**Hand-over note: four-jaw chuck for small lathes**

I visited a distributor that equips college workshops and repair shops with bench lathes. They want a hand-operated four-jaw independent lathe chuck, supplied with its key and mounting screws. Users hold round, square and irregular work, often off centre on purpose, and sometimes rings from the inside.

- **Volume:** 5,000 a year.
- **Mounting (given):** back plate 125 mm across with a 12 mm flange. Spigot 95 mm, 4 mm high. Four holes for M8 screws from behind, equally spaced on a 108 mm circle. The body must not overhang the plate.
- **Bar stock:** 26 mm bar must pass through.
- **Work:** 8 to 110 mm across.
- **Grip:** 7 kN at each jaw, with no more than 250 N from each of two hands.
- **Setting:** learners start by eye, then true the work to 0.02 mm on a dial indicator. Going from a 50 mm bar to a 10 mm bar may take eight turns per jaw at most.
- **Speed:** 2,500 r/min.
- **Room:** while holding work, nothing beyond 95 mm from the axis, or more than 90 mm in front of the plate.
- **Mass:** 5.5 kg at most, complete.
- **Life:** twenty full-force clampings a day, 200 days a year, for ten years: 40,000.
- **Conditions:** coolant, swarf, grease once a week. Worn parts must be replaceable with ordinary hand tools.
- **Cost:** 55 euros ex works.

Our shop has lathes, machining centres, grinders, broaching, gear cutting, welding and heat treatment. Outside suppliers offer iron, steel and aluminium castings, forgings, sintered parts, mouldings, plating, bar stock and standard hardware.

## Design

**What each jaw has to resist**

The brief asks for 7 kN. I rate the jaw at 8 kN.

The work sits in front of the face and the screw lies behind it, so the grip tries to tip the jaw. With the force 18 mm in front of the face and the thread about 18 mm behind it, the moment is 8 kN × 36 mm = 288 N m. The guides take it. With about 32 mm of guide in contact and friction of 0.12, they resist the screw with roughly 3 kN while it tightens. The screw and its retainer therefore see about 11 kN.

At 2,500 r/min a 0.18 kg jaw centred at 58 mm radius pulls outward with 0.18 × 0.058 × 262² = 0.7 kN. That is about a tenth of the grip.

**Pitch: fine setting against patience**

Each jaw has its own screw. Moving from a 50 mm to a 10 mm bar takes 20 mm of travel. A 2 mm pitch needs ten turns, which is too many. A 5 mm pitch needs four, but 0.02 mm is then only 1.4 degrees of key. I choose 3 mm: 6.7 turns, and 0.02 mm is 2.4 degrees, or 2.7 mm at the end of a 130 mm bar.

On a 19 mm screw the lead angle is about 3 degrees. The friction angle is near 7, so the setting holds by itself. The thread is left-handed, so a clockwise turn closes the jaw.

**Holding the screw without blocking the jaw**

Grip pushes the screw outward. A threaded ring at the rim could stop it, but it would have to be larger than the 19 mm bore. It would then stand at least 9.5 mm above the screw axis. The jaw's half nut passes over the rim only 8 mm above that axis, so the ring blocks the jaw.

I put the stop in the middle instead. The screw has a neck, 10 mm in diameter and 8 mm long, between two threaded lengths on one helix. A fork 7.9 mm thick enters from the back and straddles it. The jaw's half nut is long enough to bridge the gap. The fork takes thrust both ways, so gripping inside a ring works too.

If the whole 35 N m that I allow at the key crossed the neck, the shear would be 16 × 35,000 / (π × 10³) = 178 MPa. An 11 kN pull adds 140 MPa. Together they make about 340 MPa; the core of case-hardening steel 16MnCr5 yields near 590, and its case gives hard crests to run on. Fatigue at the neck's 0.5 mm corners is still to be worked out.

The fork is C45 with an induction-hardened tongue. An M6 screw beside it locks it. The same screw, turned into the fork's own thread, pulls it out, so a worn operating screw needs no press.

**One set of jaws for bars, discs and rings**

Separate inside and outside jaws would add four hardened pieces to every chuck. Bolted top jaws would also double the count, and their joint would raise the work and with it the tipping moment.

A helix is the same from both ends, so I make a solid jaw that also meshes when turned end for end. Its noses hold bars from 7 to 57 mm. Its two steps hold discs from 48 to 125 mm and, reversed, rings from inside.

The steps are 8 mm high, so the top is 22 mm above the face. Steps of 15 mm would put the chuck at 92 mm, over the limit. The jaw is 54 mm long. A 70 mm jaw would guide better but would reach 98 mm from the axis on a 57 mm bar.

The jaws are 42CrMo4, hardened and ground on sides, guides and steps.

**Ribs, floor and the choice of iron**

Each slot has two ribs, 8.5 mm thick and 10 mm apart, which fit grooves in the jaw. On the largest disc the peak load is 6 × 288,000 / 32² = 1,690 N/mm, or 845 on each rib. Bending and shear together give about 235 MPa at the root.

The grip also bends the floor under the screw bores, 16.5 mm thick. I estimate 164 MPa nominal there and a local peak of about 410 MPa at the fork seats, still to be tested. Grey iron breaks at about 250 MPa in this section. A steel body would bear the load but costs more to buy and cut. Ductile iron GJS-600, with a yield of 360 MPa, can yield slightly at the peak without breaking at once. The cost aim decides for it.

The body is 124 mm across and 56 mm high, with a 30 mm bore. Its 95 mm recess is 4.5 mm deep, so the spigot does not bottom. Three rings in the face help learners to place the jaws by eye.

**The key**

With friction in thread, neck and guides, 8 kN needs about 11 kN × 2.4 mm = 26 N m. The crests rubbing in the bore bring it to about 28.

A bar 130 mm long puts two hands about 110 mm apart. For 7 kN each then pushes with some 223 N. The 7.85 mm square sees about 350 MPa in shear at 35 N m, so the shank is 42CrMo4 tempered to 30 HRC with a hardened tip. Thirteen millimetres thick, it passes under a projecting jaw, inside the half nut's hollow.

**Making 5,000 chucks and 20,000 jaws**

The body is sand-cast with a cored bore, stress-relieved, turned, bored and milled, then ground. The slots run out at both ends so that cutters pass through.

The jaws are drop-forged on their sides, because 20,000 a year pays for dies that form the steps. A groove at each step's foot lets the grinding wheel run out. The limit lines are milled before hardening, deep enough to outlast the grinding.

Screws, forks and key shanks are turned from bar. The screw's thin thread ends beside the neck are milled off, and its socket is broached over a deeper drilled hole that leaves room for chips. The key bar is sawn from drawn rod and knurled in the middle.

The M6 × 10 locking screws and M8 × 25 mounting screws are bought. Through the 12 mm flange, an M8 reaches 13 mm into the body.

**Putting it together**

1. Grease the operating screws and slide each in from the rim, until its neck stands over the fork seat.
2. Push the forks in from the back to the floor of their seats and fit the locking screws. Check that each operating screw turns.
3. Feed each jaw in from the rim and wind it inward.
4. Press the bar into the key shank.
5. Pack the key and mounting screws. The customer bolts the chuck to the back plate.

**Against the brief**

- **Volume:** not shown; machine hours for 5,000 a year have to be added up.
- **Mounting:** met. 95 mm recess, four M8 on 108 mm, body 124 mm across.
- **Bar stock:** met, 30 mm bore.
- **Work size:** met, 7 to 125 mm. Inside rings, each hollow step bears on its two edges and may mark soft work.
- **Grip and hand force:** to be tested. Estimated at 7 kN for 223 N a hand when greased. A dry chuck grips about a third less and would miss the target. So would off-centre work that needs a nose more than about 28 mm from the axis: too little guide and thread is then in contact for full force. The screws need a grease store that outlasts a week of coolant, or the buyer must be asked to grease more often.
- **Setting:** turns met, at 6.7. The rings serve setting by eye. Truing to 0.02 mm is to be tested: thread and neck play add about 0.3 mm of lost motion when the key reverses.
- **Speed:** to be tested. The jaw's pull is small, but work held off centre needs a lower speed, not yet calculated.
- **Room:** met for centred work, 82 mm from the axis and 78 mm in front of the plate. Missed if off-centre work needs a nose more than 41 mm from the axis: nothing stops the jaw there. At the limit line named below, its outer end stands at 28.5 + 54 = 82.5 mm.
- **Mass:** met, 4.9 kg.
- **Life:** to be tested. I estimate 50,000 full clampings for the ribs at the ends of the gripping range. Floor and screw necks still lack such a figure.
- **Conditions:** replacement with hand tools met, though the back plate must come off to reach the operating screws. Running in coolant and swarf is to be tested: the open slots let grease in but also swarf, so they need brushing out.
- **Cost:** not costed. The iron body, the single jaw set and the turned small parts serve it.

The known weak spot is the floor at the fork seats, which yields slightly at the first full clamping. Another 10 mm of body would relieve it but add about 0.8 kg and break the mass limit. Some 5 mm, at 0.4 kg, would keep within it. The floor must be thickened before release; how much it needs is open. Pulling a greased key to 35 N m overloads the jaw by a quarter. Two hands can do that at 318 N each on this bar, so floor and ribs must also be calculated at 10 kN. The bar must never be lengthened.

**A jaw wound out too far**

With a nose at 41 mm only about 17 mm of guide is left, so full force could more than triple the load on the ribs, and a broken rib lets the work fly. Each jaw therefore has two limit lines, one for each way round, cut 0.5 mm deep in both sides just above the face. The outer one meets the rim when the inner nose is 28.5 mm from the axis. A warning, not in the model yet, is to be electro-etched through a stencil into the ground face, between two slots: "Never clamp with a line outside the rim." Neither stops the jaw, so the danger remains for anyone who ignores them. Each jaw still needs a removable stop at its line, and the buyer must be asked how far off centre the work sits.

Within the lines, a bar held by the noses can sit off centre by 28.5 mm less half its width: 8.5 mm for a 40 mm bar. A bar under 31 mm wide can sit off by only half its width less 2.5 mm, which is 7.5 mm for a 20 mm bar: further out, the 5 mm noses of the two side jaws begin to miss it. Two jaws then press a round bar beside its crown and push it against a third. How much grip is left is to be worked out, so the chuck has no off-centre rating yet.

design.py (build123d, millimetres) builds the pieces and their assembly, and ends with product, the parts list, where each made piece names the folder of its shop programs. Its other words: bodies: what moves as one, the first standing still; joins: how the copies of a body hold; joints: a tree, each at 0 in the pose drawn; stops: copies that meet at the end of a range; couples: gears, screws, belts and cables; order: each copy with the way it comes from, and how far; show: about six seconds of the product at work; comes_out: pulls right out; beside: lies by the product; part_of: the larger machine; yearly: how many are made in a year; spec: the ratings, loads, sizes and flows of such a product.

FILE: design.py
"""Four-jaw independent lathe chuck, size 125, with its key and mounting screws."""
from math import atan2, degrees, radians, sqrt, tan

from build123d import *


# Body. Heights of body and jaws count from the face.
BODY_D, BODY_H, BORE_D, BODY_CHAMFER, BORE_CHAMFER = 124, 56, 30, 1, 1.5
RING_DS, RING_W, RING_DEPTH = (53.5, 77.5, 101.5), 2.5, 1
JAWS = 4
ANGLES = [360 / JAWS * i for i in range(JAWS)]
EDGE = 0.5  # broken edges
CORNER_R = 0.5  # loaded inside corners of ribs, guide grooves and neck
RECESS_D, RECESS_DEPTH = 95, 4.5  # plain chuck 125: H7 on the back plate's spigot
BOLT_CIRCLE, BOLT_ANGLE = 108, 45  # plain chuck 125, but four screws, midway between the slots
BOLT_D, BOLT_PITCH, BOLT_L, BOLT_HEAD_D, BOLT_HEX = 8, 1.25, 25, 13, 6  # ISO 4762 M8x25
TAP_DEPTH, TAP_DRILL, TAP_DRILL_DEPTH, DRILL_POINT = 21, 6.8, 25, 140

# Guideway
SLOT_W, RIB_GAP, UNDERCUT_W = 18, 10, 18.5
RIB_TOP, RIB_BOTTOM, LEDGE = -4, -12.5, -20.5  # the ledges reach over the screw and hold it down
SCREW_Z, SCREW_BORE = -25.5, 19
GUIDE_PLAY = 0.04
GUIDE_CHAMFER = 0.6  # on the jaw, clear of the ribs' root radii, in place of a relief notch in the slot

# Operating screw: square thread 19 x 3, left-hand, so that a clockwise turn closes the jaw
PITCH, THREAD_GAP, ROOT_D = 3, 1.6, 15.5
SCREW_D = SCREW_BORE - 0.08  # it runs on its crests
SCREW_L = 46
SCREW_AT = BODY_D / 2 - SCREW_L  # its inner end; the socket is flush with the rim
BOSS_D, BOSS_L = 15, 1.5
NECK_D, NECK_L, NECK_AT = 10, 8, 36
NECK_Z = NECK_AT - SCREW_AT
TRIM_D, TRIM_R, TRIM_W, TRIM_ANGLE = ROOT_D - 0.1, 8, 1, 70  # the thread's thin ends at the neck are milled off
SOCKET, MOUTH_D, MOUTH_ANGLE = 8, 12, 120
SOCKET_DEPTH, PILOT_D, PILOT_DEPTH = 11, 8.2, 13
CENTRE_D, CENTRE_MOUTH, CENTRE_DEPTH = 2, 4.25, 4  # centre hole DIN 332 A2

# Jaw. Its length counts from the low nose.
JAW_L, JAW_W, WEB_W, JAW_FOOT = 54, SLOT_W - GUIDE_PLAY, RIB_GAP - 2 * CORNER_R, LEDGE + 0.5
GROOVE = (RIB_BOTTOM - GUIDE_PLAY / 2, RIB_TOP + GUIDE_PLAY / 2)  # flanks of the guide grooves
JAW_AT = 14.5  # the low nose from the chuck's axis
NOSE_W, NOSE_R, JAW_CHAMFER = 5, 10, 1
BEVEL = (JAW_W - NOSE_W) / 2
NOSE_CENTRE = sqrt(NOSE_R**2 - (NOSE_W / 2) ** 2)  # of the hollow, beyond each end
LOW, STEP, RELIEF = 6, 8, 0.6
JAW_TOP = LOW + 2 * STEP
LANDS = [(8.5, LOW), (26, LOW + STEP)]  # raised seats for the work: start, height
RISERS = [(18, LOW + STEP - RELIEF), (36, JAW_TOP)]  # gripping arcs, likewise
STEP_RS = (35, 50)  # of each step's land and riser: the middle of the work that it holds
RISER_GROOVE, RISER_GROOVE_UP, UNDERCUT = 1, 4.5, 1.2
SERRATION, SERRATION_PITCH = 1.2, 5
SERRATIONS = [(0, -9, 3), (JAW_L, -12, 7)]  # nose, lowest groove, count
NUT_MINOR, NUT_MAJOR, NUT_END_D = 16, 19.4, 19.5  # half nut for the screw
NUT_GAPS = [JAW_L / 2 + PITCH * i for i in range(-7, 8)]  # alike from both ends, so that the jaw reverses
GRIP_MIN, GRIP_MAX = 7, 57  # rated, between the noses
LINE_DEPTH, LINE_FROM, LINE_H = 0.5, 1, 4  # limit lines, just above the face
LINE_AT = sqrt((BODY_D / 2) ** 2 - (JAW_W / 2) ** 2) - GRIP_MAX / 2  # from the inner nose: at the rim on the widest rated grip

# Retainer fork. Heights count from the screw's axis.
FORK_HOLE, FORK_PLAY = 22, 0.02  # push fit, so that the tongue squares itself in the neck
FORK_D, FORK_T, FORK_GAP = FORK_HOLE - FORK_PLAY, NECK_L - 0.1, NECK_D + 2 * CORNER_R
FORK_END = RECESS_DEPTH - BODY_H - SCREW_Z  # flush with the recess floor
FORK_SHOULDER, FORK_ROOT_R = -10, 1
FORK_TIP = 3.5  # the prongs stop on the floor of the seat
PULL_TAP_DEPTH, PULL_DRILL_DEPTH = 8, 11  # takes the locking screw, to pull the fork out

# Locking screw, at the fork's edge. Its head lies in a pocket that body and fork share.
LOCK_D, LOCK_PITCH, LOCK_L, LOCK_HEX = 6, 1, 10, 4  # ISO 7380-2 M6x10
LOCK_FLANGE_D, LOCK_FLANGE_H, LOCK_HEAD_D, LOCK_HEAD_H = 13.6, 1.2, 10, 3.3
LOCK_AT, POCKET_D, POCKET_DEPTH = 16.5, 14, 3.5  # from the fork's axis, across the slot
LOCK_TAP_DEPTH, LOCK_DRILL, LOCK_DRILL_DEPTH = 13, 5, 16

# Key
KEY_L, KEY_D, HEAD_D, HEAD_L, KEY_CONE = 90, 13, 16, 22, 2.5
TIP_D, TIP_L, SQUARE = 10, 13, SOCKET - 0.15
TIP_CENTRE = 2.5  # centre hole
BAR_D, BAR_L, BAR_Z = 8, 130, KEY_L - HEAD_L / 2
KNURL_D, KNURL_L = BAR_D + 0.04, 12  # its teeth grip in the head; drawn plain, at their mean diameter
KEY_AT, BOLTS_AT, BOLTS_APART = 102, (-70, -82, 0), 16

UP = (Align.CENTER, Align.CENTER, Align.MIN)
DOWN = (Align.CENTER, Align.CENTER, Align.MAX)


def cone_h(d, angle=DRILL_POINT):
    return d / 2 / tan(radians(angle / 2))


def turned(profile):
    """A solid of revolution about z, from (radius, z) points."""
    with BuildPart() as part:
        with BuildSketch(Plane.XZ):
            Polygon(*profile, align=None)
        revolve(axis=Axis.Z)
    return part.part


def drilled(d, depth, mouth, angle):
    """A countersunk blind hole down from z = 0."""
    return turned([(0, 0), (0, -depth - cone_h(d)), (d / 2, -depth), (d / 2, -cone_h(mouth - d, angle)), (mouth / 2, 0)])


def tapped(d, depth, drill, drill_depth):
    """A blind thread down from z = 0."""
    with BuildPart() as hole:
        add(drilled(drill, drill_depth, d + 2 * EDGE, 90))
        Cylinder(d / 2, depth, align=DOWN)
    return hole.part


def thread_groove(inner_d, outer_d):
    """One turn of a left-hand square groove about z, starting on +x."""
    with BuildPart() as groove:
        with BuildLine():
            Helix(PITCH, PITCH, inner_d / 2, lefthand=True)
        with BuildSketch(Plane.XZ), Locations((inner_d / 2, 0)):
            Rectangle((outer_d - inner_d) / 2, THREAD_GAP, align=(Align.MIN, Align.CENTER))
        sweep(is_frenet=True)
    return groove.part


def make_body():
    rim, bore, recess, c = BODY_D / 2, BORE_D / 2, RECESS_D / 2, BODY_CHAMFER
    back, floor = -BODY_H, RECESS_DEPTH - BODY_H
    blank = turned([(bore + BORE_CHAMFER, 0), (bore, -BORE_CHAMFER), (bore, floor + c), (bore + c, floor), (recess, floor),
                    (recess, back + EDGE), (recess + EDGE, back), (rim - c, back), (rim, back + c), (rim, -c), (rim - c, 0)])
    bolt_hole = tapped(BOLT_D, TAP_DEPTH, TAP_DRILL, TAP_DRILL_DEPTH)
    lock_hole = tapped(LOCK_D, LOCK_TAP_DEPTH, LOCK_DRILL, LOCK_DRILL_DEPTH)
    with BuildPart() as body:
        add(blank)
        with Locations((0, 0, RING_W / 2 - RING_DEPTH)):  # setting rings
            for d in RING_DS:
                Torus(d / 2, RING_W / 2, mode=Mode.SUBTRACT)
        for plane in (Plane.YZ, Plane.XZ):  # ribbed guideways over the screw bores
            with BuildSketch(plane) as slot:
                Polygon((0, 0), (0, LEDGE), (UNDERCUT_W / 2, LEDGE), (UNDERCUT_W / 2, RIB_BOTTOM), (RIB_GAP / 2, RIB_BOTTOM),
                        (RIB_GAP / 2, RIB_TOP), (SLOT_W / 2, RIB_TOP), (SLOT_W / 2, -EDGE), (SLOT_W / 2 + EDGE, 0), align=None)
                fillet([level.sort_by(Axis.X)[-1] for level in slot.vertices().group_by(Axis.Y)[1:3]], CORNER_R)
                mirror(about=Plane.YZ)
                with Locations((0, SCREW_Z)):
                    Circle(SCREW_BORE / 2)
            extrude(amount=BODY_D, both=True, mode=Mode.SUBTRACT)
        with Locations((0, 0, SCREW_Z + FORK_TIP)), PolarLocations(NECK_AT, JAWS):  # fork seats
            Cylinder(FORK_HOLE / 2, BODY_H, align=DOWN, mode=Mode.SUBTRACT)
        with PolarLocations(NECK_AT, JAWS), Locations(Pos(0, LOCK_AT, floor + POCKET_DEPTH) * Rot(X=180)):  # for the locking screws
            Cylinder(POCKET_D / 2, POCKET_DEPTH, align=UP, mode=Mode.SUBTRACT)
            add(lock_hole, mode=Mode.SUBTRACT)
        with Locations(Plane((0, 0, back), (1, 0, 0), (0, 0, -1))), PolarLocations(BOLT_CIRCLE / 2, JAWS, BOLT_ANGLE):  # mounting holes
            add(bolt_hole, mode=Mode.SUBTRACT)
    return body.part


def step_r(start):
    return STEP_RS[start > RISERS[0][0]]


def jaw_level(start, height):
    """The jaw's outline behind one arc, from the foot up to a chamfered tread."""
    with BuildPart() as level:
        with BuildSketch(Plane.XY.offset(JAW_FOOT)) as plan:
            Rectangle(JAW_L, JAW_W, align=(Align.MIN, Align.CENTER))
            chamfer(plan.vertices(), BEVEL)
            with Locations((-NOSE_CENTRE, 0), (JAW_L + NOSE_CENTRE, 0)):
                Circle(NOSE_R, mode=Mode.SUBTRACT)
            if start:
                with Locations((start - step_r(start), 0)):
                    Circle(step_r(start), mode=Mode.SUBTRACT)
            if (start, height) in RISERS:
                chamfer(plan.vertices().group_by(Axis.X)[0], JAW_CHAMFER)
        extrude(amount=height - JAW_FOOT)
        chamfer(level.edges().group_by(Axis.Z)[-1], JAW_CHAMFER)
    return level.part


def make_jaw():
    side, web, c = JAW_W / 2, WEB_W / 2, GUIDE_CHAMFER
    low, high = GROOVE
    levels = [jaw_level(*level) for level in [(0, LOW - RELIEF), *LANDS, *RISERS]]
    groove = Rot(Y=90) * thread_groove(ROOT_D, NUT_MAJOR)
    with BuildPart() as jaw:
        for level in levels:
            add(level)
        for (start, _), (_, tread) in zip(RISERS, LANDS):  # a grip groove and a run-out in each riser
            with BuildSketch(Plane.XZ):
                with Locations((start, tread + RISER_GROOVE_UP)):
                    RegularPolygon(RISER_GROOVE, 4)
                Polygon((start - EDGE, tread), (start + UNDERCUT, tread), (start - EDGE, tread + UNDERCUT + EDGE), align=None)
            revolve(axis=Axis((start - step_r(start), 0, 0), (0, 0, 1)), mode=Mode.SUBTRACT)
        with BuildSketch(Plane.XZ):  # serrations across both noses
            for x, lowest, count in SERRATIONS:
                with Locations([(x, lowest + SERRATION_PITCH * i) for i in range(count)]):
                    RegularPolygon(SERRATION, 4)
        extrude(amount=JAW_W, both=True, mode=Mode.SUBTRACT)
        with BuildSketch(Plane.XY.offset(LINE_FROM)):  # limit lines in both sides, one for each way round
            with Locations([(x, y) for x in (LINE_AT, JAW_L - LINE_AT) for y in (-side, side)]):
                RegularPolygon(LINE_DEPTH, 4)
        extrude(amount=LINE_H, mode=Mode.SUBTRACT)
        with BuildSketch(Plane.YZ) as guide:  # guide grooves and the hollow of the half nut
            Polygon((side, low - c), (side, high + c), (side - c, high), (web, high), (web, low), (side - c, low), align=None)
            fillet(guide.vertices().group_by(Axis.X)[0], CORNER_R)
            mirror(about=Plane.YZ)
            with Locations((0, SCREW_Z)):
                Circle(NUT_MINOR / 2)
        extrude(amount=JAW_L, mode=Mode.SUBTRACT)
        for x in NUT_GAPS:  # its thread
            add(Pos(x - PITCH / 2, 0, SCREW_Z) * groove, mode=Mode.SUBTRACT)
        with Locations((0, 0, SCREW_Z), (JAW_L, 0, SCREW_Z)):  # no part teeth under the bevels
            Cylinder(NUT_END_D / 2, 2 * NUT_GAPS[0], rotation=(0, 90, 0), mode=Mode.SUBTRACT)
    return jaw.part


def thread_end(side):
    """The angle at which the thread runs out in the neck's inner (-1) or outer (1) shoulder."""
    return -(NECK_Z + side * (NECK_L + THREAD_GAP) / 2) / PITCH * 360 % 360


def make_operating_screw():
    crest, boss, neck = SCREW_D / 2, BOSS_D / 2, NECK_D / 2
    run = crest - boss  # the thread starts with a chamfer to below its root, and ends square at the neck
    low, high = NECK_Z - NECK_L / 2, NECK_Z + NECK_L / 2
    blank = turned([(0, 0), (boss - EDGE, 0), (boss, EDGE), (boss, BOSS_L), (crest, BOSS_L + run), (crest, low - EDGE), (crest - EDGE, low),
                    (neck, low), (neck, high), (crest - EDGE, high), (crest, high + EDGE), (crest, SCREW_L - BOSS_L - run),
                    (boss, SCREW_L - BOSS_L), (boss, SCREW_L - EDGE), (boss - EDGE, SCREW_L), (0, SCREW_L)])
    pilot = drilled(PILOT_D, PILOT_DEPTH, MOUTH_D, MOUTH_ANGLE)
    centre_hole = drilled(CENTRE_D, CENTRE_DEPTH, CENTRE_MOUTH, 60)
    groove = thread_groove(ROOT_D, ROOT_D + 1.5 * PITCH)
    with BuildPart() as screw:
        add(blank, rotation=(0, 0, 90))
        fillet(screw.edges().filter_by(GeomType.CIRCLE).group_by(SortBy.RADIUS)[0], CORNER_R)
        for z in range(0, SCREW_L, PITCH):
            add(Pos(Z=z) * groove, mode=Mode.SUBTRACT)
        for side in (-1, 1):
            with BuildSketch(Plane.XY.offset(NECK_Z)):
                with BuildLine() as path:
                    CenterArc((0, 0), TRIM_D / 2 + TRIM_R, thread_end(side), -side * TRIM_ANGLE)
                SlotArc(path.wire(), 2 * TRIM_R)
            extrude(amount=NECK_L / 2 + TRIM_W, dir=(0, 0, side), mode=Mode.SUBTRACT)
        add(Rot(X=180) * centre_hole, mode=Mode.SUBTRACT)
        add(Pos(Z=SCREW_L) * pilot, mode=Mode.SUBTRACT)
        with BuildSketch(Plane.XY.offset(SCREW_L)):
            Rectangle(SOCKET, SOCKET)
        extrude(amount=-SOCKET_DEPTH, mode=Mode.SUBTRACT)
    return screw.part


def make_retainer_fork():
    r, t = FORK_D / 2, FORK_T / 2
    pull_hole = tapped(LOCK_D, PULL_TAP_DEPTH, LOCK_DRILL, PULL_DRILL_DEPTH)
    with BuildPart() as fork:
        with Locations((0, 0, FORK_END)):
            Cylinder(r, FORK_TIP - FORK_END, align=UP)
        chamfer(fork.edges().filter_by(GeomType.CIRCLE), EDGE)
        with BuildSketch(Plane.XZ) as cheek:  # thrust faces, with a lead-in at the tips
            Polygon((t, FORK_SHOULDER), (FORK_D, FORK_SHOULDER), (FORK_D, FORK_TIP), (t - EDGE, FORK_TIP), (t, FORK_TIP - EDGE), align=None)
            fillet(cheek.vertices().group_by(Axis.Y)[0].sort_by(Axis.X)[0], FORK_ROOT_R)
            mirror(about=Plane.YZ)
        extrude(amount=FORK_D, both=True, mode=Mode.SUBTRACT)
        with BuildSketch(Plane.YZ):  # seat round the screw's neck
            Circle(FORK_GAP / 2)
            Rectangle(FORK_GAP, FORK_GAP, align=(Align.CENTER, Align.MIN))
        extrude(amount=FORK_T, both=True, mode=Mode.SUBTRACT)
        with Locations((0, LOCK_AT, FORK_END)):  # notch for the locking screw's head
            Cylinder(POCKET_D / 2, POCKET_DEPTH, align=UP, mode=Mode.SUBTRACT)
        add(Pos(Z=FORK_END) * Rot(X=180) * pull_hole, mode=Mode.SUBTRACT)
    return fork.part


def make_locking_screw():
    with BuildPart() as screw:
        Cylinder(LOCK_HEAD_D / 2, LOCK_HEAD_H, align=UP)
        fillet(screw.edges().sort_by(Axis.Z)[-1], LOCK_D / 3)
        Cylinder(LOCK_FLANGE_D / 2, LOCK_FLANGE_H, align=UP)
        Cylinder(LOCK_D / 2, LOCK_L, align=DOWN)
        with BuildSketch(Plane.XY.offset(LOCK_HEAD_H)):
            RegularPolygon(LOCK_HEX / 2, 6, major_radius=False)
        extrude(amount=-LOCK_HEX / 2, mode=Mode.SUBTRACT)
    return screw.part


def make_key_shank():
    tip, shank, head = TIP_D / 2, KEY_D / 2, HEAD_D / 2
    blank = turned([(0, cone_h(TIP_CENTRE, 60)), (TIP_CENTRE / 2, 0), (tip - EDGE, 0), (tip, EDGE), (tip, TIP_L), (shank, TIP_L + KEY_CONE),
                    (shank, KEY_L - HEAD_L - KEY_CONE), (head, KEY_L - HEAD_L), (head, KEY_L - EDGE), (head - EDGE, KEY_L), (0, KEY_L)])
    with BuildPart() as key:
        add(blank)
        with BuildSketch():  # driving square
            Circle(head)
            Rectangle(SQUARE, SQUARE, mode=Mode.SUBTRACT)
        extrude(amount=TIP_L, mode=Mode.SUBTRACT)
        with Locations(Pos(head, 0, BAR_Z) * Rot(Y=90)):
            CounterSinkHole(BAR_D / 2, BAR_D / 2 + EDGE, counter_sink_angle=90)
    return key.part


def make_key_bar():
    with BuildPart() as bar:
        Cylinder(BAR_D / 2, BAR_L)
        chamfer(bar.edges().filter_by(GeomType.CIRCLE), EDGE)
        Cylinder(KNURL_D / 2, KNURL_L)
    return bar.part


def make_mounting_screw():
    with BuildPart() as screw:
        Cylinder(BOLT_HEAD_D / 2, BOLT_D, align=UP)
        Cylinder(BOLT_D / 2, BOLT_L, align=DOWN)
        rims = screw.edges().filter_by(GeomType.CIRCLE).sort_by(Axis.Z)
        chamfer([rims[0], rims[-1]], BOLT_D / 10)
        with BuildSketch(Plane.XY.offset(BOLT_D)):
            RegularPolygon(BOLT_HEX / 2, 6, major_radius=False)
        extrude(amount=-BOLT_D / 2, mode=Mode.SUBTRACT)
    return screw.part


if __name__ == "__main__":
    jaw, screw, fork = make_jaw(), make_operating_screw(), make_retainer_fork()
    lock, bolt = make_locking_screw(), make_mounting_screw()
    face = Pos(Z=BODY_H)
    slots = [face * Rot(Z=angle) for angle in ANGLES]
    in_mesh = Rot(Z=(JAW_AT + JAW_L / 2 - SCREW_AT) / PITCH * 360)  # a crest stands in the jaw's middle gap
    lean = degrees(atan2((HEAD_D - KEY_D) / 2, KEY_L - HEAD_L - TIP_L - KEY_CONE))
    key_place = Pos(KEY_AT, 0, 0) * Rot(Z=-90) * Rot(X=90 - lean) * Pos(0, HEAD_D / 2, HEAD_L - KEY_L)
    bolt_places = [Pos(BOLTS_AT) * Pos(BOLTS_APART * i, 0, BOLT_D) * Rot(X=180) for i in range(JAWS)]
    assembly = Compound(children=[
        face * make_body(),  # Body-1
        *[slot * Pos(JAW_AT, 0, 0) * jaw for slot in slots],  # Jaw
        *[slot * Pos(SCREW_AT, 0, SCREW_Z) * Rot(Y=90) * in_mesh * screw for slot in slots],  # Operating screw
        *[slot * Pos(NECK_AT, 0, SCREW_Z) * fork for slot in slots],  # Retainer fork
        *[slot * Pos(NECK_AT, LOCK_AT, SCREW_Z + FORK_END + POCKET_DEPTH) * Rot(X=180) * lock for slot in slots],  # Locking screw
        key_place * make_key_shank(),  # Key shank-1
        key_place * Pos(Z=BAR_Z) * Rot(Y=90) * make_key_bar(),  # Key bar-1
        *[place * bolt for place in bolt_places],  # Mounting screw
    ])

WAYS = {1: (1, 0, 0), 2: (0, 1, 0), 3: (-1, 0, 0), 4: (0, -1, 0)}  # outward along each slot
STROKE = [-2 * JAW_AT, SCREW_AT + SCREW_L - BOSS_L - JAW_AT - NUT_GAPS[0] - PITCH]  # one jaw alone: from the opposite jaw until its last tooth runs off
TURNS = [mm / PITCH * 360 for mm in STROKE]
SHUT, OPEN = (GRIP_MIN / 2 - JAW_AT) / PITCH * 360, 8 * 360
OPPOSITE = {1: 3, 2: 4, 3: 1, 4: 2}
KEY_TORQUE, GRIP_FORCE = 35, 8000  # N m at the key, N at a greased jaw
BOLTS = [f"Mounting screw-{n}" for n in WAYS]
product = {
    "name": "Four-jaw independent lathe chuck 125",
    "yearly": 5000,
    "part_of": "lathe",
    "pieces": {
        "Body": {"folder": "body", "material": "ductile iron GJS-600", "finish": "ground steel"},  # bare iron, ground bright
        "Jaw": {"folder": "jaw", "material": "alloy steel 42CrMo4", "finish": "ground steel"},
        "Operating screw": {"folder": "operating_screw", "material": "case-hardening steel 16MnCr5", "finish": "blackened steel"},
        "Retainer fork": {"folder": "retainer_fork", "material": "steel C45", "finish": "steel"},
        "Locking screw": {"bought": f"flanged button head screw M{LOCK_D}x{LOCK_L}, ISO 7380-2", "material": "steel", "finish": "blackened steel", "grams": 4,
                          "threads": [{"male": True, "d": LOCK_D, "pitch": LOCK_PITCH, "from": [0, 0, 0], "to": [0, 0, -LOCK_L]}]},
        "Key shank": {"folder": "key_shank", "material": "alloy steel 42CrMo4", "finish": "blackened steel"},
        "Key bar": {"folder": "key_bar", "material": "alloy steel 42CrMo4", "finish": "blackened steel"},
        "Mounting screw": {"bought": f"ISO4762 M{BOLT_D}x{BOLT_L}", "finish": "blackened steel"},
    },
    "bodies": {"body": ["Body-1"], **{f"screw {n}": [f"Operating screw-{n}"] for n in WAYS}, **{f"jaw {n}": [f"Jaw-{n}"] for n in WAYS}},
    "joins": [["Key bar-1", "Key shank-1", "press"]],
    "joints": [  # the thread locks itself; a screw turns on freely once its jaw has run off
        *[{"name": f"screw {n}", "type": "hinge", "on": "body", "moves": f"screw {n}", "at": [SCREW_AT * x, SCREW_AT * y, BODY_H + SCREW_Z],
           "axis": [x, y, z], "range": TURNS} for n, (x, y, z) in WAYS.items()],
        *[{"name": f"jaw {n}", "type": "slide", "on": "body", "moves": f"jaw {n}", "at": [NECK_AT * x, NECK_AT * y, BODY_H + RIB_TOP],
           "axis": [x, y, z], "range": STROKE, "comes_out": True} for n, (x, y, z) in WAYS.items()],
    ],
    "stops": [{"joint": f"jaw {n}", "at": STROKE[0], "between": [f"Jaw-{n}", f"Jaw-{OPPOSITE[n]}"]} for n in WAYS],
    "couples": [{"follows": f"jaw {n}", "drive": f"screw {n}", "ratio": PITCH / 360, "left": True,
                 "between": [f"Jaw-{n}", f"Operating screw-{n}"]} for n in WAYS],
    "beside": ["Key shank-1", "Key bar-1", *BOLTS],
    "order": [
        {"put": ["Body-1"]},
        *[{"put": [f"Operating screw-{n}"], "from": way, "travel": 50} for n, way in WAYS.items()],
        {"put": [f"Retainer fork-{n}" for n in WAYS], "from": [0, 0, -1], "travel": 40},
        {"put": [f"Locking screw-{n}" for n in WAYS], "from": [0, 0, -1], "travel": 20},
        *[{"put": [f"Jaw-{n}"], "from": way, "travel": 50} for n, way in WAYS.items()],  # wound in by its screw, either end first
        {"put": ["Key shank-1"], "from": [0, 0, 1], "travel": 90},
        {"put": ["Key bar-1"], "from": [0, 1, 0], "travel": 80},
        {"put": BOLTS, "from": [0, 0, 1], "travel": 90},
    ],
    "show": [
        {"move": {f"screw {n}": OPEN for n in WAYS}, "seconds": 1.2},
        *[{"move": {f"screw {n}": SHUT}, "seconds": 1} for n in (1, 3, 2, 4)],
        {"move": {f"screw {n}": 0 for n in WAYS}, "seconds": 1},
    ],
    "spec": {
        "size": [None, None, BODY_H + JAW_TOP],
        "grams": 4920,
        "mates": [["Body-1", "plain chuck 125"], ["Body-1", f"PCD {BOLT_CIRCLE}"], ["Body-1", f"M{BOLT_D}"]],
        "work": [{"drive": f"screw {n}", "by": "hand", "out": f"jaw {n}", "travel": (GRIP_MAX - GRIP_MIN) / 2, "newtons": GRIP_FORCE, "rated": 1000 * KEY_TORQUE} for n in WAYS],
        "loads": [{"joint": "screw 1", "newton_metres": KEY_TORQUE},
                  {"on": "Jaw-1", "newtons": GRIP_FORCE, "way": WAYS[1], "at": [JAW_AT + RISERS[1][0], 0, BODY_H + JAW_TOP - STEP / 2]}],
    },
}
